**Background**

Laboratories dry heat-sensitive samples, powders and glassware under vacuum or nitrogen. They need a benchtop vacuum oven with a window in its door. The pump and gas supply are the user's own. The maker is a sheet-metal and light machining shop. It taps parallel pipe threads only and stocks no glass wool. It will build 400 ovens a year.

**Goals**

- Chamber of at least 32 litres, with a level shelf at least 230 mm wide and 370 mm deep. The shelf carries 8 kg, with 175 mm free above it.
- Work at up to 200 °C, with the shelf at that temperature within 2.5 hours under vacuum.
- Reach 2 mbar within 45 minutes on a small laboratory pump.
- A view of the samples at least 200 mm square.
- The door opens at least 95° and needs a pull of no more than 40 N once vented.
- Pumping and purging are each set by hand over at least two turns, so that powders are not disturbed.

**Constraints**

- At most 520 mm wide, 720 mm high and 760 mm deep, over handle and hose tails; at most 95 kg.
- Single-phase 240 V, at most 8 A, through a standard IEC C13 lead.
- Hoses of 1/4 in (6.35 mm) bore; nitrogen at up to 0.3 bar.
- Chamber and window bear full vacuum, hot, with a margin of at least 1.5 on strength.
- A control fault must not take the shelf above 250 °C.
- With the oven at 200 °C, outside metal stays below 65 °C and outside plastic or glass below 80 °C.
- Indoor use. Surfaces in the vacuum meet water and solvent vapour, carry no paint or zinc, and can be wiped clean.

The designer's answer:

**One bar on every wall**

The vacuum sets the structure. On a window sealed along a 290 mm square, the air presses with 0.101 N/mm² × 290² = 8.5 kN, and every chamber wall sees the same pressure while hot. I take the yield of 304 stainless at 220 °C as 145 MPa, so a margin of 1.5 allows 97 MPa.

A round chamber would carry this in a thinner wall, but flat heaters would not lie on it and a level shelf would waste its lower part. I choose a square bore of 286 mm, 440 mm long, with 32 mm corner radii that wipe clean. That gives 35.6 litres.

Plain flat walls are the simple option. At 4 mm, a clamped panel of 286 × 440 mm reaches about 0.46 × 0.101 × 286² / 4² = 238 MPa, which fails. It would need 6.3 mm, and the wrap alone would then weigh 24 kg. I keep 4 mm and weld three 8 × 20 mm ribs across each wall, 19 kg in all. The widest bay is then 110 mm, and the plate between ribs sees 0.101 × 110² / (2 × 4²) = 38 MPa. Where the ribs stop at the corners I estimate about 80 MPa, to be proved by test. Near the heaters, at up to 275 °C, the steel yields at about 130 MPa and only 87 MPa is allowed, so this needs a full calculation too, and longer ribs if it fails. The back is a plain 6 mm plate at 71 MPa.

The wrap is one laser-cut plate with four rolled corners and one welded seam. A collar in two halves stiffens the mouth. The rim is ground flat after welding, because the seal depends on it.

**A window that finds its own seat**

The air pushes the window inward, so the rim can carry the 8.5 kN and the hinge need not. A pane fixed rigidly in the door would seal only as well as the hinge was set. I let the pane float 4 mm on four sprung posts. Closing uses 1.5 mm of that, and a soft lip on the silicone gasket starts the seal before the bead takes the load. The pane is 12 mm tempered glass: 0.287 × 0.101 × 290² / 12² = 17 MPa, against a strength of 120 MPa. A 3 mm polycarbonate shield stands in front of it, behind the door's 244 mm window, and slots in the door's top let warm air out from between them.

The springs press with about 61 N. At the catch, almost twice as far from the hinge, that is 61 × 197 / 371 = 32 N of help in opening. A 65 N spring catch then leaves 33 N to pull. The springs also limit overpressure: 61 N over 0.084 m² lets the pane lift at about 7 mbar if someone leaves the nitrogen on.

**Heat without air to carry it**

Heated shelves would warm the load directly, but they would take mains wiring through the vacuum wall and get in the way of cleaning. I heat the walls from outside. Four 400 W, 120 V strip heaters sit on the two side walls, two in series on each side: 1,600 W, or 6.7 A. Four quarter jackets of 4 mm aluminium, 380 mm long, lead the heat round and along the chamber. Studs, disc springs and nuts clamp them. The shelf is bare 2 mm aluminium on folded legs. With 100 N spread over it, bending is about 12 MPa; at 200 °C the alloy yields at about 75 MPa.

A sensor sprung up against the shelf trims the heaters' temperature, which has its own sensor. An adjustable thermostat, a 300 °C limiter and a 340 °C thermal fuse all sense on or just above the heaters, where a fault shows first.

At 220 °C the collar grows 157 × 17×10⁻⁶ × 200 = 0.5 mm from its centre to each row of screws, while the cabinet stays cool. Brittle spacers clamped at both ends would crack. Sixteen steatite pillars, 12 mm in diameter and 25 mm long, screw into the collar. At the front, 5 mm shoulder screws in 7 mm holes tighten on the pillars, so only wave washers press on the sheet and it can slide. Stainless pillars would pass about six times the heat. At the rear, a thin sheet leg narrows towards the chamber and bends as the chamber lengthens.

With no glass wool in the shop, the insulation is ceramic fibre board, 56 mm thick at the sides and top. It is knife-cut, mostly to plain outlines, and only the front and top pieces are pierced.

**Controls over the chamber**

The insulated chamber makes the cabinet 460 mm wide. A control column beside it, even one only as wide as the gauge's 66 mm bezel, would make 526 mm and break the limit. A housing 115 mm high on top keeps the height at 650 mm and puts the electronics above an insulated deck.

The cabinet is 1.2 mm steel, laser-cut, folded, spot-welded and powder-coated. At 400 a year this needs no press tools. Two 2 mm channels under the insulation lead the weight into the feet. The hinge leaves are laser-cut stainless with curled knuckles, backed by 4 mm tapped bars, since 1.2 mm sheet holds less than two turns of an M4 thread.

A ball valve goes from shut to open in a quarter turn, too abrupt for powders. I turn needle valves with a 3 mm orifice and 3 mm of lift on a 1 mm pitch: three turns. The bodies are 303 stainless and the stems phosphor bronze. Both valves plug on O-rings into an aluminium manifold on the gauge's stem. The manifold can slide 3 mm either way, to wherever the gauge's taper thread comes tight in its parallel port.

The handle and knobs are compression moulded in bakelite over brass inserts. The pane, heaters, pillars, gauge, controller, relay, thermostat, cut-outs, catch, tube fittings and mains inlet are bought.

**Building from behind**

The chamber is welded, leak-tested and dressed with its heaters, sensors and pillars. The cabinet is welded and coated, then gets its feet, catch, and front, side and floor insulation. The chamber slides in from behind and is screwed to the front, then to its rear leg. Top insulation, fascia, tubes and wiring follow, then the rear insulation, back panel and hood. The gasket, shelf and door come last. Slots in the door's hinge leaf set how far the gasket pushes the pane back on its springs at the hinge side.

**Check against the brief**

- Chamber: met, 35.6 litres.
- Shelf: met; about 256 mm of flat width, 410 mm deep, about 195 mm free at its edges, 100 N carried.
- 200 °C within 2.5 hours: to be tested; I estimate about 2 hours to 210 °C.
- 2 mbar within 45 minutes: to be tested; I estimate 30 minutes to 1 mbar. The 1/4 in tubes set this pace, the price of using one tube size throughout.
- View: met, 244 mm wide and 240 mm high.
- Door angle: met; the leaf meets the cabinet's edge at about 110°.
- Door pull: 33 N calculated, to be tested.
- Hand setting: met, three turns; the needle's tip leaves the orifice after 1.9, but the passage widens until about 2.6.
- Size: met; 466 mm wide and 653 mm high over screw heads, 687 mm deep from handle to barbs.
- Mass: to be confirmed by weighing. The specification carries the 82 kg that I expect, of which 63 litres of board at about 300 kg/m³ is 19 kg. That is under 95 kg.
- Supply and lead: met, 6.7 A through a C14 inlet.
- Hoses and nitrogen: met for the 6.35 mm bore; tightness at 0.3 bar is to be tested. The purge valve must be shut when the gauge reads zero, since the chamber holds no pressure.
- Strength: back and pane meet the margin by calculation; the ribbed wrap awaits a full calculation, and both it and the welded ports a vacuum proof test.
- Shelf under 250 °C in a fault: to be tested with the relay held on. The thermostat can allow 270 °C at its phial and the limiter 300 °C at the heaters, so how far the shelf stays below the heaters must be worked out first; if by less than 50 °C, a lower limiter is needed.
- Outside temperatures: to be tested; I estimate 58 °C on the front metal and 70 °C on the shield with the oven at 220 °C.
- Surfaces in the vacuum: met for paint and zinc. The chamber and shelf can be wiped, but the bores of the tubes and valves only flushed, so wiping is missed there. No cloth reaches through bores this narrow, so I ask the buyer: is flushing enough for them? The silicone, FKM and thread compound are to be tested with the solvents in use.

Three weak spots remain. The rim runs cooler than the walls, so samples belong well inside; if the shelf's front edge misses 200 °C, the jackets must reach further forward. With the adjustable limit set low, a stuck relay still overshoots: I estimate a wall at 163 °C for a setting of 110 °C, so the phial must move closer to the heater. And 100 N on the handle of a fully opened door stresses sharp corners by the hinge screws to an estimated 170 MPa. Only 140 MPa can be counted on in DC01 sheet, so these corners need radii before release.

design.py (build123d, millimetres) builds the pieces and their assembly, and ends with product, the parts list, where each made piece names the folder of its shop programs. Its other words: bodies: what moves as one, the first standing still; joins: how the copies of a body hold; joints: a tree, each at 0 in the pose drawn; holds_by: the pair that keeps a setting, or hand, or load; stops: copies that meet at the end of a range; followers: pushed along until they touch; springs: their two ends; cables: drawn only; order: each copy with the way it comes from, and how far; show: about six seconds of the product at work; bends: pressed aside as the other moves; carries: the load of its use; yearly: how many are made in a year; spec: the ratings, loads, sizes and flows of such a product; harnesses: wires and cables with their ends, holds and runs, cut to length. Part 1 of 3:

FILE: design.py
"""Benchtop laboratory vacuum oven: 36 litres, 240 V, 1600 W, to 220 C."""
from math import cos, radians, sin, tan

from build123d import *


UP, DOWN, FRONT, REAR, LEFT, RIGHT = (0, 0, 1), (0, 0, -1), (0, -1, 0), (0, 1, 0), (-1, 0, 0), (1, 0, 0)
CUT = Mode.SUBTRACT

# Cabinet
WIDTH, DEPTH = 460, 570
BASE_Z, DECK_Z, TOP_Z = 18, 535, 650
SHEET, SEAM, LIP = 1.2, 0.2, 20
RELIEF = 3 * SHEET
HALF, FLOOR_Z, BACK_Y = WIDTH / 2, BASE_Z + SHEET, DEPTH - SHEET
SIDE_H = DECK_Z - SHEET - BASE_Z
AXIS_Z, OPENING = 300, 149  # the chamber's axis, half the opening in the front
JAMB, APRON_Z = HALF - OPENING, 175
FEET = [(x, y) for y in (25, DEPTH - 25) for x in (25 - HALF, HALF - 25)]
HOOD_SCREW_YS, HOOD_SCREW_Z = [42 + 172 * i for i in range(4)], 544
TOP_SCREW_XS, TOP_SCREW_Y = (-146, 146), 58
PANEL_SCREW_XS = (-215, 120, 215)
BACK_SCREWS = [(s * (HALF - LIP / 2), z) for s in (-1, 1) for z in (50, 280, 510)] + [(0, BASE_Z + LIP / 2)]
BRACKET_Y, BRACKET_Z = 508, 308
CLEAR_M3, CLEAR_M4, CLEAR_M6 = 3.4, 4.5, 6.6
CLINCH_M4, CLINCH_M6 = 5.4, 8.7
BEARER_T, BEARER_H, FRONT_BEARER, REAR_BEARER = 2, 12, (10, 40), (430, 560)
LEDGE_FROM = 32
BROW_W, BROW_FROM, BROW_TO, BROW_T, BROW_CORNER = 364, 100, 189, 1, 12
RIM_SCREW_AT, RIM_SCREW_ROW = 157, [72 * (i - 1.5) for i in range(4)]
RIM_SCREWS = [p for s in (-1, 1) for u in RIM_SCREW_ROW for p in ((u, s * RIM_SCREW_AT), (s * RIM_SCREW_AT, u))]
RIM_HOLE = 7  # under a wave washer; takes up the hot chamber's growth and the scatter of the four welded panels
SHOULDER_D, SHOULDER_L, SHOULDER_THREAD, WAVE_T = 5, 2, 6, 0.5

# Chamber
BORE, BORE_R, RIM_Y = 286, 32, -10
WALL, CHAMBER_L, END_T = 4, 440, 6
SKIN, END_Y = BORE / 2 + WALL, RIM_Y + CHAMBER_L + END_T
COLLAR, COLLAR_T = 334, 4
PILLAR_D, PILLAR_L, PILLAR_STUD, PILLAR_TAP = 12, 25, 6, 8  # the thermal break between collar and front
COLLAR_Y, PILLAR_ROOM = SHEET + PILLAR_L, PILLAR_D + 1
RIB_L, RIB_T, RIB_H, RIB_YS = BORE - 2 * BORE_R, 8, 20, (110, 215, 320)
GASKET_IN, GASKET_OUT, GASKET_BEAD, GASKET_LEG, GASKET_GRIP = 2.5, 2, 3.5, 8.5, 0.6
FLAP_REACH, FLAP_RISE, FLAP_T = 3.3, 2.7, 0.8  # the gasket's soft lip
SHELF_W, SHELF_L, SHELF_T, SHELF_TOE, SHELF_Y, SHELF_Z = 264, 410, 2, 21, 8, 240
TOE_RAMP_L, TOE_RAMP_W = 15, 6
HEATER_W, HEATER_L, HEATER_T, HEATER_STUDS = 80, 200, 6, (-60, 60)
HEATER_YS = [(a + b) / 2 for a, b in zip(RIB_YS, RIB_YS[1:])]
SPREADER_FROM, SPREADER_TO, SPREADER_T, SPREADER_R, SPREADER_GAP, STUD_ROOM = 45, 425, 4, 32, 2, 9
RIB_SLOT_L, RIB_SLOT_W, END_STUD_YS = RIB_L + 4, RIB_T + 8, (75, 375)
BRACE_L, BRACE_H, BRACE_STUD_L, DISC_T = 180, 10, 20, 0.8
BRACE_FACE = SPREADER_T + HEATER_T + SHEET
BULB_D, BULB_L, POCKET_D, POCKET_BORE, POCKET_ANGLE = 6, 90, 9.5, 6.3, 8  # 3/8 in tube on the spreader's corner, just over a heater
POCKET_R, POCKET_Y = SPREADER_R + SPREADER_T + POCKET_D / 2, HEATER_YS[1] - BULB_L / 2
BULB_X = SKIN - SPREADER_R + POCKET_R * cos(radians(POCKET_ANGLE))
POCKET_Z = AXIS_Z + SKIN - SPREADER_R + POCKET_R * sin(radians(POCKET_ANGLE))
BULB_Z, POCKET_L = POCKET_Z - (POCKET_BORE - BULB_D) / 2, SPREADER_TO - POCKET_Y
LEG_W, LEG_STUD_XS, LEG_STUD_Z, LEG_SCREW_XS = 330, (-30, 30), 180, (-150, 150)
LEG_Z, LEG_SCREWS = FLOOR_Z + BEARER_T, [(x, END_Y + LIP / 2) for x in LEG_SCREW_XS]
BATT, FLOOR_BATT, BATT_X, BATT_TO, BATT_HOLE = 56, 50, 171, 500, 8
BATT_Z, TOP_BATT_Z = FLOOR_Z + BEARER_H, AXIS_Z + SKIN + RIB_H
SIDE_BATT_H, FRONT_BATT_W, REAR_BATT_W, REAR_BATT_H = 488, 416, 390, 482
JUNCTION_Z, CHAMBER_EARTH, CUT_OUT_PITCH = 300, (-80, 425), 36
CLEATS, CLEAT_H, CLEAT_BORE, FOOT_T, EAR = [(-105, 190), (105, 190), (-115, 365)], 14, 6, 2, 17
LEG_STUDS = [(x, LEG_STUD_Z) for x in LEG_STUD_XS]

# Control housing
FASCIA_Y, CONTROL_Z, LAMP_Z = 14, 595, 631
SWITCH_X, CONTROLLER_X, DIAL_X, GAUGE_X, VALVE_PITCH = -194, -132, -70, 35, 105
VALVE_XS = (GAUGE_X - VALVE_PITCH / 2, GAUGE_X + VALVE_PITCH / 2)
SWITCH_CUT, INLET_CUT, LAMP_D, GAUGE_CASE = (20, 26), (28, 32), 8, 58
CONTROLLER_CUT, CONTROLLER_L, COAT_ROOM = (45, 22.2), 100, 0.3  # 1/32 DIN cut-out (IEC 61554) once coated
DIAL_SCREWS = (-11, 11)
TICK_FROM, TICK_TO, TICK_W, TICK_DEEP, TICK_ANGLES = 17, 24, 0.3, 0.3, [230 - 28 * i for i in range(11)]
DIAL_SKIRT, DIAL_D, DIAL_H, DIAL_LIFT, INLAY_D, INLAY_T = 32, 21, 15, 3, 19, 0.5
KNOB_D, KNOB_H = 29, 13
HUB_D, HUB_L, HUB_SCREW_Z, SPINDLE_D = 14, 10, 6, 6
INLET_X, BARB_Z, VENT_XS = -170, 616, [130 + 12 * i for i in range(7)] + [-60 - 12 * i for i in range(7)]
RELAY_AT, RELAY_SCREWS, BLOCK_AT, BLOCK_SCREWS = (-38, 240), (-24, 24), (-165, 270), (-32, 32)
SINK_L, SINK_T, SINK_H, FIN_T, FIN_XS = 64, 5, 50, 2, [s * (27 + 9 * i) for s in (-1, 1) for i in range(4)]
EAR_STUDS = [(x, z + EAR) for x, z in CLEATS] + [(x, JUNCTION_Z) for x in BLOCK_SCREWS]
PANEL_SCREWS = [(x, y) for y in (FASCIA_Y + LIP / 2, DEPTH - LIP / 2) for x in PANEL_SCREW_XS]
UNIT_SCREWS = [(RELAY_AT[0], RELAY_AT[1] + y) for y in RELAY_SCREWS] + [(BLOCK_AT[0] + x, BLOCK_AT[1]) for x in BLOCK_SCREWS]
LIP_SCREWS = [(x, TOP_Z - 12) for x in (INLET_X, GAUGE_X)]
HOOD_TABS = [(UP, (200, 230, DECK_Z)), (DOWN, (200, 330, TOP_Z - SHEET))]
BACK_TABS, TAB_H = [(FRONT, (HALF - LIP / 2, BACK_Y - SHEET, 400)), (FRONT, (203, BACK_Y, 470))], 9
DECK_EARTHS, FASCIA_EARTH_X, REAR_EARTH_X = [(-205, 430), (-205, 380), (160, 110)], 180, -190
ELBOW_OUT, ELBOW_RISE = 13, 18.5  # from an elbow's axis to the face that it stands on, and to its tip
RISER_Y = END_Y + ELBOW_OUT
GROMMETS, GROMMET_D, LUG_T = [(-120, 470), (-50, 470), (GAUGE_X, RISER_Y)], 18, 0.8
TIE_MOUNTS = [(-165, 190), (-165, 350), (-117, 275), (-70, 400)]

TUBE_D, TUBE_WALL, TUBE_R, TUBE_Z, OFFSET_Y, PORT_Z = 6.35, 0.9, 16, 638, 150, 428
PIPE8, PIPE8_PITCH, PIPE8_DRILL, PIPE4, PIPE4_PITCH, PIPE4_DRILL = 9.73, 0.907, 8.8, 13.16, 1.337, 11.8
PORT_TAP, GAUGE_TAP, WELD_END = 9, 13, 10.3
FITTING_L, SOCKET = 22, 13
SHOE_W, SHOE_L, SHOE_H, SHOE_RAMP, SHOE_BORE, SHOE_GRIP = 20, 42, 10, 30, 6.4, 20  # the sensor's block
SHOE_RAMP_L = SHOE_H / tan(radians(SHOE_RAMP))
PROBE_X, PROBE_Y, PROBE_Z, PROBE_L = -50, 186, SHELF_Z - SHELF_T - SHOE_H / 2, 280
MANIFOLD_L, MANIFOLD_H, MANIFOLD_T, MANIFOLD_Y, GALLERY = 144, 20, 30, 48, 16.5
BARB_HEX, BARB_HEX_H, BARB_THREAD, BARB_SHANK, BARB_BORE = 17, 6, 14, 15, 4
BARB_ROOT, BARB_CREST, BARB_TOOTH = 6.3, 7.3, 5.5  # for hose of 1/4 in bore
POINT = tan(radians(31))  # height of a drill's cone over its radius

# Needle valve, along its axis from the back of the fascia toward the knob
VALVE_HEX, VALVE_L, TAIL_L, NOSE_D, NOSE_L, UNDERCUT = 22, 28, 16, 12, 13, 2
TAIL_D, TAIL_SEAT, TAIL_BORE, TAIL_GROOVE_D, ORIFICE_END = 9.9, 10, 4, 7.6, -24
TAIL_END, ELBOW_Z = -VALVE_L - TAIL_L, CONTROL_Z - VALVE_HEX / 2 - ELBOW_OUT
TAIL_RING_Z = TAIL_END + 4
STEM_THREAD, STEM_TAP, SEAL_BORE, SEAL_DRILL, SEAL_END, ORIFICE = 8, 10.5, 6, 5.8, -21, 3
SEAT_Z = SEAL_END - (SEAL_DRILL - ORIFICE) / 2 * POINT
SIDE_PORT_Z, SIDE_PORT_TAP = -16, 9.5
CAP_HEX, CAP_Z, CAP_TAP, CAP_ROOM, CAP_H, LIFT = 16, SHEET + 6, 6.5, 8.5, 10.5, 3
STEM_D, STEM_THREAD_L, NEEDLE_D, NEEDLE_TIP, NEEDLE_ANGLE = 5.9, 9, 4, 1.6, 20
RING_Z, RING_GROOVE_D, RING_GROOVE_W = -6.5, 3.6, 2
STEM_SHOULDER, KNOB_Z = CAP_Z + CAP_ROOM - LIFT, CAP_Z + CAP_H + 1.5

# Door, as shut
DOOR_W, DOOR_H, DOOR_T, DOOR_Y, DOOR_OPEN, DOOR_SWING = 380, 378, 48, -60, 42, 110
DOOR_IN, DOOR_BACK = DOOR_Y + SHEET, DOOR_Y + DOOR_T
DOOR_RETURN, STRIKE_LAND_L, STRIKE_LAND_W = 12, 260, 13
WINDOW, WINDOW_R = 244, 12
SLOTS, SLOT_PITCH, SLOT_L, SLOT_W = 7, 31, 22, 4
HANDLE_X, HANDLE_L, HANDLE_W, HANDLE_H, HANDLE_LEG, HANDLE_BAR, HANDLE_LEAN = -176, 126, 14, 31, 20, 9, 15
HANDLE_SCREWS, INSERT_D, INSERT_L = (-51, 51), 7, 10
SHIELD, SHIELD_T, SHIELD_HOLE, WASHER_T = 286, 3, 5.5, 0.8
SHIELD_STUDS = [(x, z) for x in (-132, 132) for z in (-132, 132)]
PAD_L, PAD_W, PAD_T, PAD_SHOWS = WINDOW - 2 * WINDOW_R, 14, 1, 4
PANE, PANE_T, PANE_Y, FLOAT = 320, 12, RIM_Y - GASKET_BEAD + 1.5, 4
EDGING_T, EDGING_LAP, EDGING_GRIP, RETAINER_L, RETAINER_W = 1.5, 5, 0.2, 352, 24
BUSH_Y = PANE_Y - PANE_T - EDGING_T
RETAINER_Y = BUSH_Y - SHEET
POST_X, POST_Z, POST_HEX, POST_GUIDE, POST_TIP, CLIP_D, CLIP_T = 167, 148, 12, 8.5, 5, 4, 0.7
BUSH_HEAD, BUSH_HEAD_L, BUSH_HOLE, BUSH_D, BUSH_L, BUSH_BORE = 12, 6, 8, 8.08, 5, 6
POSTS = [(x, z) for z in (POST_Z, -POST_Z) for x in (-POST_X, POST_X)]
SPRING_D, SPRING_WIRE, SPRING_COILS, SPRING_L, SPRING_FREE = 11, 1, 6, 15, 24  # four give 61 N on the gasket, 32 N at the catch
STUD_L, STUD_TAP, STUD_DRILL = 10, 11.5, 14
CATCH_X, CATCH_CUT = -174, (12, 20)
STRIKE_HEX, STRIKE_NECK, STRIKE_BALL, STRIKE_L = 12, 4.5, 6.5, 8.5 - DOOR_BACK  # length to the ball's centre
STRIKE_BODY, STRIKE_THREAD, STRIKE_SHANK = 8, 6, 11
HINGE_L, KNUCKLES, KNUCKLE_GAP, PIN_D, HINGE_SCREWS = 330, 11, 0.4, 8, [75 * i for i in range(-2, 3)]
FIXED_LEAF_T, FIXED_LEAF_W, FIXED_LEAF_HOLE = 3, 21, 14
BAR_W, BAR_T, BAR_L, BAR_HOLE, PIN_HEAD, PIN_HEAD_H = 40, 4, 354, 9.5, 12, 2
DOOR_LEAF_T, DOOR_LEAF_W, DOOR_LEAF_HOLE, DOOR_LEAF_R = 2.5, 51, 41, PIN_D / 2 + 0.15
PIN_X, PIN_Y = DOOR_W / 2 + DOOR_LEAF_T + DOOR_LEAF_R, -PIN_D / 2 - FIXED_LEAF_T


# Features, added to the piece that is being built
def folded(plane, corners, start, end, t=SHEET, r=None):
    """Bent sheet: its outside corners, anticlockwise in the plane, extruded from start to end."""
    outside = [Vector(p) for p in corners]
    normals = [Vector(UP).cross(b - a).normalized() for a, b in zip(outside, outside[1:])]
    inside = [p + (m + n) * t / (1 + m.dot(n)) for p, m, n in zip(outside, normals[:1] + normals, normals + normals[-1:])]
    with BuildPart(mode=Mode.PRIVATE) as sheet:
        prism(plane, outside + inside[::-1], start, end)
        for points, radius in ((inside, r or t), (outside, (r or t) + t)):
            middles = [plane.offset((start + end) / 2).from_local_coords(p) for p in points[1:-1]]
            fillet([e for e in sheet.edges() if e.center() in middles], radius)
    add(sheet.part)


def prism(plane, corners, start, end, mode=Mode.ADD):
    with BuildSketch(plane.offset(start)) as section:
        Polygon(*corners, align=None)
    extrude(section.sketch, end - start, dir=plane.z_dir, mode=mode)


def turned(steps, plane=Plane.XY, mode=Mode.ADD):
    """A solid of revolution about the plane's normal, from (diameter, height) pairs."""
    with BuildSketch(Plane(plane.location * Plane.XZ.location)) as section:
        Polygon((0, steps[0][1]), *[(d / 2, z) for d, z in steps if d], (0, steps[-1][1]), align=None)
    revolve(section.sketch, Axis(plane.origin, plane.z_dir), mode=mode)


def drilled(at, along, d, depth, tap=None, tap_depth=0):
    mouth = [(tap, 0), (tap, tap_depth), (d, tap_depth)] if tap else [(d, 0)]
    turned(mouth + [(d, depth), (0, depth + d / 2 * POINT)], Plane(at, z_dir=along), CUT)


def groove(d, root, start, end):
    with BuildSketch(Plane.XY.offset(start)) as ring:
        Circle(d)
        Circle(root / 2, mode=CUT)
    extrude(ring.sketch, end - start, mode=CUT)


def holes(plane, places, d, reach=2 * SHEET):
    with BuildSketch(plane) as pattern:
        with Locations(*places):
            Circle(d / 2)
    extrude(pattern.sketch, reach, both=True, mode=CUT)


def block(w, h, start, end, places=((0, 0),), r=0, mode=Mode.ADD):
    with BuildSketch(Plane.XY.offset(start)) as section:
        with Locations(*places):
            RectangleRounded(w, h, r) if r else Rectangle(w, h)
    extrude(section.sketch, end - start, mode=mode)


def rod(d, start, end, mode=Mode.ADD):
    turned([(d, start), (d, end)], mode=mode)


def hexagon(flats, start, end):
    with BuildSketch(Plane.XY.offset(start)) as section:
        RegularPolygon(flats / 2, 6, major_radius=False)
    extrude(section.sketch, end - start)


def chamber_outline(grow):
    RectangleRounded(BORE + 2 * grow, BORE + 2 * grow, BORE_R + grow)


def snap_tabs(height, width):
    """Two barbs that spring out behind the panel."""
    for s in (-1, 1):
        edge = s * height / 2
        prism(Plane.YZ, [(edge, -SHEET), (edge + s * 0.6, -SHEET), (edge, -SHEET - 4)], -width / 2, width / 2)


# Cabinet
def make_base():
    """A tray; its front flange is the apron under the opening."""
    inner = HALF - SHEET
    with BuildPart() as base:
        folded(Plane.XZ, [(-inner, LIP), (-inner, 0), (inner, 0), (inner, LIP)], RELIEF - BACK_Y, -RELIEF)
        folded(Plane.YZ, [(0, APRON_Z - BASE_Z), (0, 0), (LIP, 0)], SEAM - OPENING, OPENING - SEAM)
        folded(Plane.YZ, [(BACK_Y - LIP, 0), (BACK_Y, 0), (BACK_Y, LIP)], LIP - inner, inner - LIP)
        apron = Plane.XZ.shift_origin((0, 0, AXIS_Z - BASE_Z))
        with BuildSketch(apron):
            chamber_outline(OPENING - BORE / 2)
        extrude(amount=-SHEET, mode=CUT)
        holes(apron, [(x, -RIM_SCREW_AT) for x in RIM_SCREW_ROW], RIM_HOLE)
        holes(Plane.XZ.offset(-BACK_Y), [(0, LIP / 2)], CLINCH_M4)
        holes(Plane.XY, FEET, CLEAR_M6)
        holes(Plane.XY, LEG_SCREWS, CLINCH_M4)
    return base.part


def bearer(front, rear):
    """A channel across the floor, which leads the weight from the sides into two feet"""
    folded(Plane.YZ, [(front, BEARER_H), (front, 0), (rear, 0), (rear, BEARER_H)], 4 - HALF, HALF - 4, BEARER_T)
    holes(Plane.XY, [(x, y) for x, y in FEET if front < y < rear], CLINCH_M6)


def make_front_bearer():
    with BuildPart() as channel:
        bearer(*FRONT_BEARER)
    return channel.part


def make_rear_bearer():
    with BuildPart() as channel:
        bearer(*REAR_BEARER)
        holes(Plane.XY, LEG_SCREWS, CLEAR_M4 + 1)
    return channel.part


def side_blank():
    """The left side without its catch hole, from its front lower corner; the front flange is mitred to the deck."""
    with BuildPart() as side:
        folded(Plane.XY, [(LIP, BACK_Y), (0, BACK_Y), (0, 0), (JAMB, 0)], 0, SIDE_H)
        block(2 * SHEET, BACK_Y - 2 * LEDGE_FROM + RELIEF, SIDE_H - RELIEF, SIDE_H, [(0, BACK_Y / 2)], mode=CUT)
        folded(Plane.XZ, [(LIP, SIDE_H), (0, SIDE_H), (0, SIDE_H - LIP)], LEDGE_FROM - BACK_Y, -LEDGE_FROM)
        prism(Plane.XZ, [(RELIEF, SIDE_H), (JAMB, SIDE_H + RELIEF - JAMB), (JAMB, SIDE_H)], -SHEET, 0, CUT)
        holes(Plane.XZ, [(HALF - RIM_SCREW_AT, AXIS_Z - BASE_Z + z) for z in RIM_SCREW_ROW], RIM_HOLE)
        holes(Plane.XZ.offset(-BACK_Y), [(LIP / 2, z - BASE_Z) for x, z in BACK_SCREWS if x < 0], CLINCH_M4)
        holes(Plane.YZ, [(BRACKET_Y, BRACKET_Z - BASE_Z)], CLEAR_M4)
    return side.part


def make_left_side():
    with BuildPart() as side:
        add(side_blank())
        with BuildSketch(Plane.XZ), Locations((HALF + CATCH_X, AXIS_Z - BASE_Z)):
            Rectangle(*CATCH_CUT)
        extrude(amount=-SHEET, mode=CUT)
    return side.part


def make_right_side():
    with BuildPart() as side:
        add(side_blank().mirror(Plane.YZ))
        holes(Plane.XZ, [(PIN_X - FIXED_LEAF_HOLE - HALF, AXIS_Z - BASE_Z + z) for z in HINGE_SCREWS], CLEAR_M4)
    return side.part


def make_deck():
    """The cabinet's top: a mitred front flange, and two lips that take the hood's screws."""
    lip_x, front_x, drop = HALF - SHEET, HALF - RELIEF - 2, DECK_Z - AXIS_Z - OPENING
    mitre = -SHEET + SEAM - (JAMB - RELIEF)
    with BuildPart() as deck:
        folded(Plane.YZ, [(BACK_Y, 0), (0, 0), (0, -drop)], -front_x, front_x)
        folded(Plane.XZ, [(-lip_x, LIP), (-lip_x, -SHEET), (lip_x, -SHEET), (lip_x, LIP)], RELIEF - DEPTH, -FASCIA_Y - LIP - 1)
        for s in (-1, 1):
            x = s * (OPENING - SEAM)
            prism(Plane.XZ, [(x, -drop), (x, mitre), (x + s * JAMB, mitre + JAMB), (x + s * JAMB, -drop)], -SHEET, 0, CUT)
            holes(Plane.YZ.offset(s * lip_x), [(y, HOOD_SCREW_Z - DECK_Z) for y in HOOD_SCREW_YS], CLINCH_M4)
        holes(Plane.XZ, [(x, AXIS_Z + RIM_SCREW_AT - DECK_Z) for x in RIM_SCREW_ROW], RIM_HOLE)
        holes(Plane.XY, PANEL_SCREWS + UNIT_SCREWS, CLINCH_M4)
        holes(Plane.XY, DECK_EARTHS, 4)
        holes(Plane.XY, GROMMETS, GROMMET_D)
    return deck.part


def make_back_panel():
    with BuildPart() as panel:
        block(WIDTH - 2 * SHEET, SIDE_H, 0, SHEET, [(0, SIDE_H / 2)], r=3)
        holes(Plane.XY, [(x, z - BASE_Z) for x, z in BACK_SCREWS], CLEAR_M4)
    return panel.part


def make_batt_bracket():
    """Keeps the rear batt off the terminals"""
    hole = BRACKET_Y - BATT_TO
    with BuildPart() as bracket:
        folded(Plane.XY, [(0, 2 * hole), (0, -SHEET), (JAMB, -SHEET)], -LIP, LIP)
        holes(Plane.YZ, [(hole, 0)], CLINCH_M4)
    return bracket.part


def make_hood():
    drop = DECK_Z - SHEET / 2 - TOP_Z
    with BuildPart() as hood:
        folded(Plane.XZ, [(HALF, drop), (HALF, 0), (-HALF, 0), (-HALF, drop)], -DEPTH, 0)
        block(WIDTH - 2 * LIP + RELIEF, 2 * RELIEF, -SHEET, 0, [(0, DEPTH)], mode=CUT)
        folded(Plane.YZ, [(DEPTH + SHEET, -LIP), (DEPTH + SHEET, 0), (DEPTH - LIP, 0)], LIP - HALF, HALF - LIP)  # steadies the rear plate
        holes(Plane.XZ.offset(-DEPTH), [(x, z - TOP_Z) for x, z in LIP_SCREWS], CLEAR_M4)
        holes(Plane.YZ, [(y, HOOD_SCREW_Z - TOP_Z) for y in HOOD_SCREW_YS], CLEAR_M4, HALF)
        holes(Plane.XY, [(x, TOP_SCREW_Y) for x in TOP_SCREW_XS], CLEAR_M4)
    return hood.part


def control_panel(half_width, top_flange):
    """A channel between deck and hood, its face on z = 0 and the line of the controls on y = 0."""
    top, foot = TOP_Z - SHEET - CONTROL_Z, DECK_Z - CONTROL_Z
    folded(Plane.YZ, [(top, -top_flange), (top, 0), (foot, 0), (foot, -LIP)], -half_width, half_width)
    return Plane.XZ.offset(-top), Plane.XZ.offset(-foot)


def make_fascia():
    with BuildPart() as fascia:
        top, foot = control_panel(HALF - 2 * SHEET, TOP_SCREW_Y - FASCIA_Y + LIP / 2)
        holes(top, [(x, FASCIA_Y - TOP_SCREW_Y) for x in TOP_SCREW_XS], CLINCH_M4)
        holes(top, [(x, -LIP / 2) for x in PANEL_SCREW_XS], 9)  # for the screwdriver
        holes(foot, [(x, -LIP / 2) for x in PANEL_SCREW_XS], CLEAR_M4)
        holes(foot, [(FASCIA_EARTH_X, -LIP / 2)], 4)
        block(*SWITCH_CUT, -SHEET, 0, [(SWITCH_X, 0)], mode=CUT)
        block(*[size + COAT_ROOM for size in CONTROLLER_CUT], -SHEET, 0, [(CONTROLLER_X, 0)], mode=CUT)
        holes(Plane.XY, [(x, LAMP_Z - CONTROL_Z) for x in (CONTROLLER_X, DIAL_X)], LAMP_D)
        holes(Plane.XY, [(DIAL_X, 0)], SPINDLE_D + 2)
        holes(Plane.XY, [(DIAL_X + x, 0) for x in DIAL_SCREWS], CLEAR_M3)
        holes(Plane.XY, [(GAUGE_X, 0)], GAUGE_CASE + 0.5)
        holes(Plane.XY, [(x, 0) for x in VALVE_XS], NOSE_D + 0.5)
        with BuildSketch(), Locations(*[Pos(DIAL_X, 0) * Rot(0, 0, a) * Pos(TICK_FROM, 0) for a in TICK_ANGLES]):
            Rectangle(TICK_TO - TICK_FROM, TICK_W, align=(Align.MIN, Align.CENTER))
        extrude(amount=-TICK_DEEP, mode=CUT)
    return fascia.part


def make_rear_plate():
    with BuildPart() as plate:
        top, foot = control_panel(HALF - RELIEF - SEAM, LIP)
        holes(top, [(-x, -LIP / 2) for x in PANEL_SCREW_XS], 9)
        holes(foot, [(-x, -LIP / 2) for x in PANEL_SCREW_XS], CLEAR_M4)
        holes(foot, [(-REAR_EARTH_X, -LIP / 2)], 4)
        block(*INLET_CUT, -SHEET, 0, [(-INLET_X, 0)], mode=CUT)
        holes(Plane.XY, [(-x, z - CONTROL_Z) for x, z in LIP_SCREWS], CLINCH_M4)
        holes(Plane.XY, [(-x, BARB_Z - CONTROL_Z) for x in VALVE_XS], BARB_THREAD + 0.5)
        with BuildSketch(), Locations(*[(-x, y) for x in VENT_XS for y in (-26, 16)]):
            SlotOverall(36, SLOT_W, rotation=90)
        extrude(amount=-SHEET, mode=CUT)
    return plate.part


def make_brow_plate():
    with BuildPart() as brow:
        with BuildSketch() as outline:
            with Locations((0, BROW_FROM)):
                Rectangle(BROW_W, BROW_TO - BROW_FROM, align=(Align.CENTER, Align.MIN))
            chamfer(outline.vertices().group_by(Axis.Y)[-1], BROW_CORNER)
            with Locations((PIN_X - FIXED_LEAF_W - 1, 0)):
                Rectangle(FIXED_LEAF_W, HINGE_L + 2, align=(Align.MIN, Align.CENTER), mode=CUT)  # clears the hinge
        extrude(amount=BROW_T)
        with BuildSketch():
            chamber_outline(OPENING - BORE / 2)
        extrude(amount=BROW_T, mode=CUT)
        holes(Plane.XY, [p for p in RIM_SCREWS if p[1] > BROW_FROM], RIM_HOLE)
    return brow.part


SINK_SECTION = [(min(FIN_XS) - FIN_T / 2, 0), (max(FIN_XS) + FIN_T / 2, 0),
                *[(x + s * FIN_T / 2, z) for x in sorted(FIN_XS, reverse=True) for s, z in ((1, SINK_T), (1, SINK_H), (-1, SINK_H), (-1, SINK_T))][1:-1]]


def make_heat_sink():
    """The relay stands between its fins, on thermal compound"""
    with BuildPart() as sink:
        prism(Plane.XZ, SINK_SECTION, -SINK_L / 2, SINK_L / 2)
        holes(Plane.XY, [(0, y) for y in RELAY_SCREWS], CLEAR_M4, SINK_T)
    return sink.part


# Chamber
def make_chamber_wrap(rim_stock=0):
    """One plate with four rolled corners, its rim ground flat. The rim's R0.5 edges are drawn square and the butt weld as its root gap"""
    with BuildPart() as wrap:
        corners = [(-0.05, SKIN), (-SKIN, SKIN), (-SKIN, -SKIN), (SKIN, -SKIN), (SKIN, SKIN), (0.05, SKIN)]
        folded(Plane.XY, corners, -CHAMBER_L, rim_stock, WALL, BORE_R)
    return wrap.part


CHAMBER_PORTS = [(GAUGE_X, PORT_Z - AXIS_Z), (PROBE_X, PROBE_Z - AXIS_Z)]


def make_chamber_back():
    with BuildPart() as back:
        with BuildSketch():
            chamber_outline(WALL)
        extrude(amount=END_T)
        holes(Plane.XY, CHAMBER_PORTS, WELD_END, END_T)  # for weld ends of 1/8 in pipe size
    return back.part


COLLAR_HOLES = [(x, y) for x, y in RIM_SCREWS if x + y > 0]


def make_collar():
    """Half of the ring that stiffens the mouth and carries the pillars. It is parted across two corners, so that it closes on any wrap"""
    with BuildPart() as collar:
        block(COLLAR, COLLAR, 0, COLLAR_T, r=20)
        with BuildSketch():
            chamber_outline(WALL)
            Polygon((-COLLAR, COLLAR), (-COLLAR, -COLLAR), (COLLAR, -COLLAR), align=None)
        extrude(amount=COLLAR_T, mode=CUT)
        holes(Plane.XY, COLLAR_HOLES, 4, COLLAR_T)
    return collar.part


def make_stiffener():
    with BuildPart() as bar:
        block(RIB_L, RIB_T, 0, RIB_H)
    return bar.part


def make_heat_spreader():
    """A quarter of the jacket that leads the heat round and along the chamber. Its legs are alike, so it fits every corner"""
    out, edge = SKIN + SPREADER_T, SPREADER_GAP / 2
    with BuildPart() as spreader:
        folded(Plane.XZ, [(out, edge), (out, out), (edge, out)], -SPREADER_TO, -SPREADER_FROM, SPREADER_T, SPREADER_R)
        with BuildSketch(Plane.XY.offset(SKIN), Plane((SKIN, 0, 0), x_dir=UP, z_dir=LEFT)):
            with Locations(*[(0, y) for y in (*END_STUD_YS, *HEATER_YS)], *[(HEATER_STUDS[1], y) for y in HEATER_YS]):
                Circle(STUD_ROOM / 2)
            with Locations(*[(0, y) for y in RIB_YS]):
                Rectangle(RIB_SLOT_L, RIB_SLOT_W)
        extrude(amount=SPREADER_T, both=True, mode=CUT)
    return spreader.part


def make_heater_brace():
    x = HEATER_W / 2
    with BuildPart() as brace:
        folded(Plane.XZ, [(-x, BRACE_H), (-x, 0), (x, 0), (x, BRACE_H)], -BRACE_L / 2, BRACE_L / 2)
        holes(Plane.XY, [(0, y) for y in HEATER_STUDS], CLEAR_M6)
    return brace.part


def make_bulb_pocket():
    with BuildPart() as pocket:
        rod(POCKET_D, 0, POCKET_L)
        rod(POCKET_BORE, 0, POCKET_L, CUT)
    return pocket.part


def make_chamber_leg():
    """Narrow at the chamber, so that little heat runs down it"""
    stud, neck = LEG_STUD_Z - LEG_Z, LEG_STUD_XS[1] + LIP / 2
    top = stud + LIP / 2
    with BuildPart() as leg:
        folded(Plane.YZ, [(0, top), (0, 0), (LIP, 0)], -LEG_W / 2, LEG_W / 2)
        for s in (-1, 1):
            prism(Plane.XZ, [(s * neck, top), (s * LEG_W / 2, LIP), (s * LEG_W / 2, top)], -SHEET, 0, CUT)
        holes(Plane.XZ, [(x, stud) for x in LEG_STUD_XS], CLEAR_M4)
        holes(Plane.XY, [(x, LIP / 2) for x in LEG_SCREW_XS], CLEAR_M4 + 1)
    return leg.part


def make_gasket():
    """Straddles the rim. Its thin lip finds the pane and starts the seal; the bead (60 Shore A) bears the air's load, squeezed by a quarter."""
    inner, outer, near, far = -GASKET_IN, WALL + GASKET_OUT, GASKET_GRIP, WALL - GASKET_GRIP
    root, flap = Vector(outer, GASKET_OUT), Vector(FLAP_REACH, FLAP_RISE)
    across = Vector(UP).cross(flap).normalized() * FLAP_T
    with BuildPart() as gasket:
        with BuildSketch(mode=Mode.PRIVATE) as mouth:
            chamber_outline(0)
        with BuildSketch(Plane.XZ.shift_origin((BORE / 2, 0, 0))):
            with BuildLine():
                bead = RadiusArc((inner, 0), (inner + GASKET_BEAD, GASKET_BEAD), GASKET_BEAD)
                Polyline(bead @ 1, (far, GASKET_BEAD), root + across - flap / 8, root + across + flap, root + flap, root,
                         (outer, -GASKET_LEG), (far, -GASKET_LEG), (far, 0), (near, 0), (near, -GASKET_LEG),
                         (-near, -GASKET_LEG), bead @ 0)  # the inner leg is a ramp for the shelf
            make_face()
        sweep(path=mouth.wire())
    return gasket.part


def make_shelf():
    x, drop = SHELF_W / 2, AXIS_Z - BORE / 2 - SHELF_Z
    leg = [(x - SHELF_TOE, drop), (x, drop + SHELF_TOE), (x, 0)]
    with BuildPart() as shelf:
        folded(Plane.XZ, leg + [(-u, v) for u, v in reversed(leg)], -SHELF_L, 0, SHELF_T)
        for s in (-1, 1):  # the toes' ends ride over the gasket
            toe = Plane((s * (x - SHELF_TOE), 0, drop), x_dir=REAR, z_dir=(1, 0, -s))
            for y, ramp in ((0, TOE_RAMP_L), (SHELF_L, -TOE_RAMP_L)):
                prism(toe, [(y, 0), (y + ramp, 0), (y, TOE_RAMP_W)], -SHELF_T, SHELF_T, CUT)
    return shelf.part


def make_sensor_block():
    """Sits on the probe's tip, which springs it up against the shelf; the shelf runs up its ramp"""
    nose, z = SHOE_GRIP - SHOE_L, SHOE_H / 2
    with BuildPart() as shoe:
        prism(Plane.YZ, [(nose, -z), (SHOE_GRIP, -z), (SHOE_GRIP, z), (nose + SHOE_RAMP_L, z)], -SHOE_W / 2, SHOE_W / 2)
        drilled((0, SHOE_GRIP, 0), FRONT, SHOE_BORE, SHOE_GRIP)
        turned([(4, 0), (4, SHOE_W / 2)], Plane.YZ.shift_origin((0, SHOE_GRIP / 2, 0)), CUT)
    return shoe.part


# Insulation: the batts butt on each other and shut the heaters' room all round
def batt(w, h, t=BATT):
    with BuildPart() as wool:
        block(w, h, 0, t)
    return wool.part


def make_side_batt():
    return batt(BATT_TO - SHEET - COLLAR_Y, SIDE_BATT_H)


def make_floor_batt():
    return batt(2 * BATT_X, END_Y - COLLAR_Y, FLOOR_BATT)


LEG_BATT_SECTION = [(SHEET, 5), (LIP, 5), (LIP + 5, 0), (BATT_TO - END_Y, 0), (BATT_TO - END_Y, BATT), (SHEET, BATT)]


def make_leg_batt():
    """Covers the floor behind the chamber's leg; cut away over the leg's foot"""
    with BuildPart() as wool:
        prism(Plane.YZ, LEG_BATT_SECTION, -BATT_X, BATT_X)
    return wool.part


def make_rear_batt():
    return batt(REAR_BATT_W, REAR_BATT_H)


def make_top_batt():
    """Pierced under each grommet"""
    with BuildPart() as wool:
        block(2 * BATT_X, BATT_TO - COLLAR_Y, 0, BATT, [(0, (COLLAR_Y + BATT_TO) / 2)])
        holes(Plane.XY, GROMMETS, BATT_HOLE, BATT)
    return wool.part


def make_front_batt():
    """Lies between the front and the collar, with room for the pillars, the catch and the hinge bar"""
    with BuildPart() as wool:
        with BuildSketch():
            with Locations((0, BATT_Z - AXIS_Z)):
                Rectangle(FRONT_BATT_W, SIDE_BATT_H, align=(Align.CENTER, Align.MIN))
            RectangleRounded(2 * SKIN, 2 * SKIN, BORE_R + WALL, mode=CUT)
            with Locations((CATCH_X, 0)):
                Rectangle(CATCH_CUT[0] + 6, CATCH_CUT[1] + 6, mode=CUT)
            with Locations((PIN_X - FIXED_LEAF_HOLE - BAR_HOLE, 0)):
                Rectangle(BAR_W, BAR_L + 4, align=(Align.MIN, Align.CENTER), mode=CUT)
        extrude(amount=PILLAR_L)
        holes(Plane.XY, RIM_SCREWS, PILLAR_ROOM, PILLAR_L)
    return wool.part


# Pipework
TAIL_STEPS = [(TAIL_D - 1, TAIL_END), (TAIL_D, TAIL_END + 1), (TAIL_D, -VALVE_L)]


def make_valve_body():
    """Angle pattern: the tail plugs into the manifold on an O-ring, the side port (Rp 1/8) leads to a barb"""
    with BuildPart() as body:
        hexagon(VALVE_HEX, -VALVE_L, 0)
        turned([(NOSE_D - 1.5, 0), (NOSE_D - 1.5, UNDERCUT), (NOSE_D, UNDERCUT), (NOSE_D, NOSE_L - 0.7), (NOSE_D - 1.4, NOSE_L)])
        turned(TAIL_STEPS)
        groove(TAIL_D, TAIL_GROOVE_D, TAIL_RING_Z - RING_GROOVE_W / 2, TAIL_RING_Z + RING_GROOVE_W / 2)
        drilled((0, 0, TAIL_END), UP, TAIL_BORE, ORIFICE_END - TAIL_END)
        drilled((0, 0, NOSE_L), DOWN, STEM_THREAD - 1, STEM_TAP + 2, STEM_THREAD, STEM_TAP)
        drilled((0, 0, NOSE_L), DOWN, SEAL_DRILL, NOSE_L - SEAL_END)
        rod(SEAL_BORE, SEAL_END + 1, NOSE_L, CUT)
        rod(ORIFICE, ORIFICE_END, 0, CUT)
        drilled((0, -VALVE_HEX / 2, SIDE_PORT_Z), REAR, PIPE8_DRILL, SIDE_PORT_TAP + 1.5, PIPE8, SIDE_PORT_TAP)
    return body.part


def needle_steps():
    """The stem from its tip to the start of its thread."""
    rise = 1 / (2 * tan(radians(NEEDLE_ANGLE)))
    land, thread = RING_Z - 2 * RING_GROOVE_W, STEM_SHOULDER - STEM_THREAD_L
    return [(NEEDLE_TIP, SEAT_Z - (ORIFICE - NEEDLE_TIP) * rise), (NEEDLE_D, SEAT_Z + (NEEDLE_D - ORIFICE) * rise),
            (NEEDLE_D, land - 2), (STEM_D, land), (STEM_D, thread), (STEM_THREAD - 1.4, thread), (STEM_THREAD, thread + 0.7)]


def make_valve_stem():
    with BuildPart() as stem:
        turned(needle_steps() + [(STEM_THREAD, STEM_SHOULDER), (STEM_D, STEM_SHOULDER), (STEM_D, KNOB_Z + HUB_L)])
        groove(STEM_D, RING_GROOVE_D, RING_Z - RING_GROOVE_W / 2, RING_Z + RING_GROOVE_W / 2)
    return stem.part


def make_valve_cap():
    """Locks the panel nut and stops the stem when the valve is fully open"""
    with BuildPart() as cap:
        hexagon(CAP_HEX, 0, CAP_H)
        turned([(NOSE_D, 0), (NOSE_D, CAP_TAP), (NOSE_D - 1, CAP_TAP), (NOSE_D - 1, CAP_ROOM)], mode=CUT)
        rod(SPINDLE_D + 0.2, 0, CAP_H, CUT)
    return cap.part


def set_screw_hole(d):
    turned([(d, 0), (d, DIAL_SKIRT / 2)], Plane.XZ.shift_origin((0, 0, HUB_SCREW_Z)), CUT)


def make_knob_hub():
    """A knurl on its outside keys it in the moulding"""
    with BuildPart() as hub:
        rod(HUB_D, 0, HUB_L)
        Hole(SPINDLE_D / 2)
        set_screw_hole(4)
    return hub.part


def make_valve_knob():
    with BuildPart() as knob:
        turned([(KNOB_D, 0), (KNOB_D - 1, KNOB_H)])
        fillet(knob.edges().sort_by(Axis.Z)[-1], 2)
        with PolarLocations(KNOB_D / 2 + 4.2, 10):
            Cone(5, 5.5, KNOB_H, align=(Align.CENTER, Align.CENTER, Align.MIN), mode=CUT)
        with BuildSketch(Plane.XY.offset(KNOB_H)):
            SlotOverall(17, 5, rotation=70)
        extrude(amount=-1, taper=5, mode=CUT)
        rod(HUB_D, 0, HUB_L, CUT)
        set_screw_hole(CLEAR_M4)
    return knob.part


def make_dial_knob():
    with BuildPart() as knob:
        turned([(DIAL_SKIRT, 0), (DIAL_SKIRT - 0.2, 2), (DIAL_D + 2, 3.5), (DIAL_D, DIAL_H)])
        rod(INLAY_D + 0.2, DIAL_H - INLAY_T, DIAL_H, CUT)
        block(1.2, 4, 1.5, 4, [(0, 1.5 - DIAL_SKIRT / 2)], mode=CUT)  # index
        rod(HUB_D, 0, HUB_L, CUT)
        set_screw_hole(CLEAR_M4)
    return knob.part


def make_dial_inlay():
    with BuildPart() as inlay:
        rod(INLAY_D, 0, INLAY_T)
    return inlay.part


# Each tapped port of the manifold: place, way, drill, depth, thread, depth of thread
MANIFOLD_PORTS = [((-MANIFOLD_L / 2, 0, -GALLERY), RIGHT, PIPE8_DRILL, MANIFOLD_L / 2 + 1, PIPE8, PORT_TAP),
                  ((MANIFOLD_L / 2, 0, -GALLERY), LEFT, PIPE8_DRILL, MANIFOLD_L / 2 + 1, PIPE8, PORT_TAP),
                  ((0, 0, 0), DOWN, PIPE4_DRILL, GAUGE_TAP + 3, PIPE4, GAUGE_TAP),
                  ((0, 0, -MANIFOLD_T), UP, PIPE8_DRILL, PORT_TAP + 2, PIPE8, PORT_TAP)]
VALVE_PORTS, TAIL_DRILL, TAIL_LEAD_IN, TAIL_DEEP = [(x - GAUGE_X, 0, 0) for x in VALVE_XS], TAIL_SEAT - 0.2, TAIL_SEAT + 2, 22


def make_manifold():
    """The tee on the gauge's stem (Rp 1/4). It slides 3 either way on the valves' tails, to wherever that thread comes tight"""
    with BuildPart() as manifold:
        block(MANIFOLD_L, MANIFOLD_H, -MANIFOLD_T, 0)
        for port in MANIFOLD_PORTS:
            drilled(*port)
        for at in VALVE_PORTS:
            drilled(at, DOWN, TAIL_DRILL, TAIL_DEEP, TAIL_SEAT, TAIL_DEEP - 0.5)
            turned([(TAIL_LEAD_IN, 0), (TAIL_SEAT, -1)], Plane(at), CUT)
    return manifold.part


TUBE_STOP = FITTING_L - SOCKET
TEE_Y, SIDE_PORT_Y = MANIFOLD_Y + MANIFOLD_T + ELBOW_OUT, FASCIA_Y + SHEET - SIDE_PORT_Z
CHAMBER_TUBE = [(RISER_Y, PORT_Z + TUBE_STOP), (RISER_Y, TUBE_Z), (TEE_Y, TUBE_Z), (TEE_Y, CONTROL_Z + TUBE_STOP)]
BARB_TUBE = [(SIDE_PORT_Y + TUBE_STOP, ELBOW_Z), (OFFSET_Y, ELBOW_Z), (OFFSET_Y, BARB_Z), (DEPTH - BARB_SHANK - TUBE_STOP, BARB_Z)]


def bent_tube(corners):
    with BuildPart() as tube:
        with BuildLine(Plane.YZ) as path:
            FilletPolyline(*corners, radius=TUBE_R)
        with BuildSketch(Plane(path.line @ 0, z_dir=path.line % 0)):
            Circle(TUBE_D / 2)
            Circle(TUBE_D / 2 - TUBE_WALL, mode=CUT)
        sweep()
    return tube.part


def make_chamber_tube():
    """Drops into its two elbows from above"""
    return bent_tube(CHAMBER_TUBE)


def make_barb_tube():
    """Its offset is eased by hand to suit the length between the fittings"""
    return bent_tube(BARB_TUBE)


def barb_steps():
    """Three teeth, from the tip to the hexagon."""
    tips = [BARB_HEX_H + 3 + BARB_TOOTH * n for n in (3, 2, 1)]
    teeth = [step for z in tips for step in ((BARB_ROOT, z), (BARB_CREST, z - BARB_TOOTH + 1.5), (BARB_ROOT, z - BARB_TOOTH + 0.9))]
    return teeth + [(BARB_ROOT, BARB_HEX_H)]


def make_hose_barb():
    """Bulkhead barb for 1/4 in hose, tapped Rp 1/8 inside"""
    with BuildPart() as barb:
        hexagon(BARB_HEX, 0, BARB_HEX_H)
        turned(barb_steps())
        turned([(BARB_THREAD - 1.5, 0), (BARB_THREAD - 1.5, -UNDERCUT), (BARB_THREAD, -UNDERCUT),
                (BARB_THREAD, 0.7 - BARB_SHANK), (BARB_THREAD - 1.4, -BARB_SHANK)])
        drilled((0, 0, -BARB_SHANK), UP, PIPE8_DRILL, PORT_TAP + 2, PIPE8, PORT_TAP)
        Hole(BARB_BORE / 2)
    return barb.part


# Door
def make_door_shell():
    """A tray with its upright edges turned in. The four corner welds are drawn as their root gaps"""
    x, y = DOOR_W / 2, DOOR_H / 2
    with BuildPart() as door:
        folded(Plane.XZ, [(x, -DOOR_T / 2), (x, 0), (-x, 0), (-x, -DOOR_T / 2)], RELIEF - y, y - RELIEF)
        folded(Plane.YZ, [(y, -DOOR_T), (y, 0), (-y, 0), (-y, -DOOR_T)], RELIEF - x, x - RELIEF)
        block(SHEET, DOOR_H, RELIEF - DOOR_T, -RELIEF, [(s * (x - SHEET / 2), 0) for s in (-1, 1)])  # the flanges close the corners
        block(DOOR_W - 2 * (SHEET + SEAM), SHEET, -DOOR_T, -RELIEF, [(0, s * (y - SHEET / 2)) for s in (-1, 1)])
        for s in (-1, 1):
            folded(Plane.XZ, [(s * (x - DOOR_RETURN), -DOOR_T), (s * x, -DOOR_T), (s * x, -DOOR_T / 2)][::s], SHEET + SEAM - y, y - SHEET - SEAM)
        with BuildSketch(Plane.XY.offset(-DOOR_T)), Locations(Pos(DOOR_RETURN - x, 0) * Rot(0, 0, -90)):
            Trapezoid(STRIKE_LAND_L, STRIKE_LAND_W, 20, align=(Align.CENTER, Align.MIN))  # carries the strike
        extrude(amount=SHEET)
        holes(Plane.XY.offset(-DOOR_T), [(CATCH_X, 0)], STRIKE_THREAD + 1.5)  # lets it centre on the catch
        holes(Plane.XY.offset(-DOOR_T), [(HANDLE_X, v) for v in HANDLE_SCREWS], 10)  # for the screwdriver
        block(WINDOW, WINDOW, -SHEET, 0, r=WINDOW_R, mode=CUT)
        with BuildSketch(Plane.XZ.offset(-y)), Locations((0, -DOOR_T / 2)), GridLocations(SLOT_PITCH, 0, SLOTS, 1):
            SlotOverall(SLOT_L, SLOT_W)
        extrude(amount=SHEET, mode=CUT)
        holes(Plane.XY, [(HANDLE_X, v) for v in HANDLE_SCREWS], CLEAR_M4)
        holes(Plane.YZ.offset(x), [(v, DOOR_Y - PIN_Y + DOOR_LEAF_HOLE) for v in HINGE_SCREWS], CLEAR_M4)
    return door.part


def make_handle(pockets=True):
    with BuildPart() as handle:
        with BuildSketch(Plane.YZ) as side:
            foot = (Align.CENTER, Align.MIN)
            Trapezoid(HANDLE_L, HANDLE_H, 90 - HANDLE_LEAN, align=foot)
            Trapezoid(HANDLE_L - 2 * HANDLE_LEG, HANDLE_H - HANDLE_BAR, 90 - HANDLE_LEAN, align=foot, mode=CUT)
            fillet(side.vertices().group_by(Axis.Y)[1], 8)
            fillet(side.vertices().group_by(Axis.Y)[-1], 3)
        extrude(amount=HANDLE_W / 2, both=True, taper=0.6)
        if pockets:  # for the inserts
            holes(Plane.XY, [(0, y) for y in HANDLE_SCREWS], INSERT_D, INSERT_L)
    return handle.part


def make_shield():
    with BuildPart() as shield:
        block(SHIELD, SHIELD, 0, SHIELD_T, r=8)
        holes(Plane.XY, SHIELD_STUDS, SHIELD_HOLE, SHIELD_T)
    return shield.part


def make_shield_pad():
    with BuildPart() as pad:
        block(PAD_L, PAD_W, 0, PAD_T, r=2)
    return pad.part


def make_pane_retainer():
    """A channel over the pane's edge, from the pane's inner upper edge; its long leg rides on two posts, in bushes"""
    out = EDGING_T + SHEET
    back = -PANE_T - out
    with BuildPart() as retainer:
        folded(Plane.YZ, [(out - RETAINER_W, back), (out, back), (out, out), (-EDGING_LAP, out)], -RETAINER_L / 2, RETAINER_L / 2)
        holes(Plane.XY.offset(back), [(x, POST_Z - PANE / 2) for x in (-POST_X, POST_X)], BUSH_HOLE)
    return retainer.part


BUSH_STEPS = [(BUSH_D - 1, -BUSH_L), (BUSH_D, 1 - BUSH_L), (BUSH_D, 0), (BUSH_HEAD, 0), (BUSH_HEAD, BUSH_HEAD_L)]


def make_pane_bush():
    """Slides on a post; its head stands beside the glass and keeps it from walking sideways"""
    return make_round(BUSH_STEPS, BUSH_BORE)


EDGING_SECTION = [(-EDGING_LAP, -PANE_T - EDGING_T), (EDGING_T, -PANE_T - EDGING_T), (EDGING_T, EDGING_T), (-EDGING_LAP, EDGING_T),
                  (-EDGING_LAP, -EDGING_GRIP), (0, -EDGING_GRIP), (0, EDGING_GRIP - PANE_T), (-EDGING_LAP, EDGING_GRIP - PANE_T)]


def make_pane_edging():
    with BuildPart() as edging:
        prism(Plane.YZ, EDGING_SECTION, -PANE / 2, PANE / 2)
    return edging.part


POST_SEAT, POST_GROOVE = RETAINER_Y - SPRING_L - DOOR_IN, BUSH_Y + BUSH_HEAD_L - DOOR_IN
POST_STOP, POST_L = BUSH_Y - BUSH_L - FLOAT - DOOR_IN, POST_GROOVE + 4
POST_STEPS = [(POST_TIP - 1, POST_L), (POST_TIP, POST_L - 0.5), (POST_TIP, POST_STOP), (POST_GUIDE, POST_STOP), (POST_GUIDE, POST_SEAT)]


def make_pane_post():
    with BuildPart() as post:
        hexagon(POST_HEX, 0, POST_SEAT)
        turned(POST_STEPS)
        groove(POST_TIP, CLIP_D, POST_GROOVE, POST_GROOVE + CLIP_T + 0.05)  # for a DIN 6799 clip
        drilled((0, 0, 0), UP, 3.3, STUD_DRILL, 4, STUD_TAP)
    return post.part


STRIKE_STEPS = [(STRIKE_THREAD - 1.4, -STRIKE_SHANK), (STRIKE_THREAD, 0.7 - STRIKE_SHANK)]

def make_strike():
    with BuildPart() as strike:
        hexagon(STRIKE_HEX, 0, STRIKE_BODY)
        rod(STRIKE_NECK, STRIKE_BODY, STRIKE_L)
        with Locations((0, 0, STRIKE_L)):
            Sphere(STRIKE_BALL / 2)
        turned(STRIKE_STEPS + [(STRIKE_THREAD, -UNDERCUT), (STRIKE_THREAD - 1.4, -UNDERCUT), (STRIKE_THREAD - 1.4, 0)])
    return strike.part


def hinge_leaf(t, r, width, first_knuckle):
    """The pin lies along z; the leaf runs toward -x, and every second knuckle is curled through 270 degrees."""
    pitch, set_back = HINGE_L / KNUCKLES, 0.5 - PIN_Y
    block(width - set_back, t, -HINGE_L / 2, HINGE_L / 2, [(-(width + set_back) / 2, r + t / 2)])
    with BuildSketch(*[Plane.XY.offset((n + 0.5) * pitch - HINGE_L / 2) for n in range(first_knuckle, KNUCKLES, 2)]) as curl:
        with BuildLine():
            for radius in (r, r + t):
                CenterArc((0, 0), radius, 180, 270)
            Line((-r, 0), (-r - t, 0))
            Polyline((0, r), (-set_back, r), (-set_back, r + t), (0, r + t))
        make_face()
    extrude(curl.sketch, (pitch - KNUCKLE_GAP) / 2, both=True)


def make_cabinet_leaf():
    with BuildPart() as leaf:
        hinge_leaf(FIXED_LEAF_T, PIN_D / 2, FIXED_LEAF_W, 0)
        holes(Plane.XZ, [(-FIXED_LEAF_HOLE, z) for z in HINGE_SCREWS], CLEAR_M4, PIN_D)
    return leaf.part


def make_door_leaf():
    with BuildPart() as leaf:
        hinge_leaf(DOOR_LEAF_T, DOOR_LEAF_R, DOOR_LEAF_W, 1)
        with BuildSketch(Plane.XZ), Locations(*[(-DOOR_LEAF_HOLE, z) for z in HINGE_SCREWS]):
            SlotOverall(CLEAR_M4 + 3, CLEAR_M4)  # set the gasket's squeeze
        extrude(amount=-PIN_D, mode=CUT)
    return leaf.part


def make_hinge_pin():
    with BuildPart() as pin:
        rod(PIN_D, -HINGE_L / 2, HINGE_L / 2)
        rod(PIN_HEAD, HINGE_L / 2, HINGE_L / 2 + PIN_HEAD_H)
    return pin.part


def make_hinge_bar():
    """Backs the sheet under a hinge leaf and takes its screws"""
    with BuildPart() as bar:
        block(BAR_W, BAR_L, 0, BAR_T, [(BAR_HOLE - BAR_W / 2, 0)])
        holes(Plane.XY, [(0, y) for y in HINGE_SCREWS], 4, BAR_T)
    return bar.part


def sleeve(outside, bore, length):
    with BuildPart() as ring:
        rod(outside, 0, length)
        if bore:
            rod(bore, 0, length, CUT)
    return ring.part


def make_pane_spring():
    return sleeve(SPRING_D, SPRING_D - 2 * SPRING_WIRE, SPRING_L)


# Standard parts
def make_screw(d, length, head_d, head_h):
    with BuildPart() as screw:
        turned([(d - 0.5, -length), (d, 0.5 - length), (d, 0), (head_d, 0), (head_d, head_h / 2), (0.62 * head_d, head_h)])
        block(d, 0.8, head_h / 2, head_h, mode=CUT)
        block(0.8, d, head_h / 2, head_h, mode=CUT)
    return screw.part


def make_shoulder_screw(shoulder):
    """Its shoulder tightens on the pillar, so that the front slides under the wave washer as the chamber grows"""
    with BuildPart() as screw:
        add(make_screw(4, shoulder + SHOULDER_THREAD, 8, 3.1))
        rod(SHOULDER_D, -shoulder, 0)
    return screw.part


def make_nut(d, flats, height):
    with BuildPart() as nut:
        hexagon(flats, 0, height)
        Hole(d / 2)
    return nut.part


def make_round(steps, bore=0):
    with BuildPart() as part:
        turned(steps)
        if bore:
            Hole(bore / 2)
    return part.part


def make_handle_insert():
    with BuildPart() as insert:
        rod(INSERT_D, 0, INSERT_L)
        rod(4, 0, INSERT_L - 1.5, CUT)
    return insert.part


def make_e_clip():
    with BuildPart() as clip:
        add(sleeve(9, CLIP_D, CLIP_T))
        block(9, 3.2, 0, CLIP_T, [(4.5, 0)], mode=CUT)
    return clip.part


def make_o_ring(bore, cord=1.5):
    with BuildPart() as ring:
        Torus((bore + cord) / 2, cord / 2)
    return ring.part


def make_pillar():
    with BuildPart() as pillar:
        turned([(PILLAR_D, 0), (PILLAR_D, PILLAR_L), (4, PILLAR_L), (4, PILLAR_L + PILLAR_STUD)])
        rod(4, 0, PILLAR_TAP, CUT)
    return pillar.part


# Bought units
def compression_end(bore):
    """Nut and ferrules for 1/4 in tube."""
    rod(11, 6, 10)
    hexagon(14, 10, FITTING_L)
    rod(TUBE_D, TUBE_STOP, FITTING_L, CUT)
    rod(bore, 0, FITTING_L, CUT)
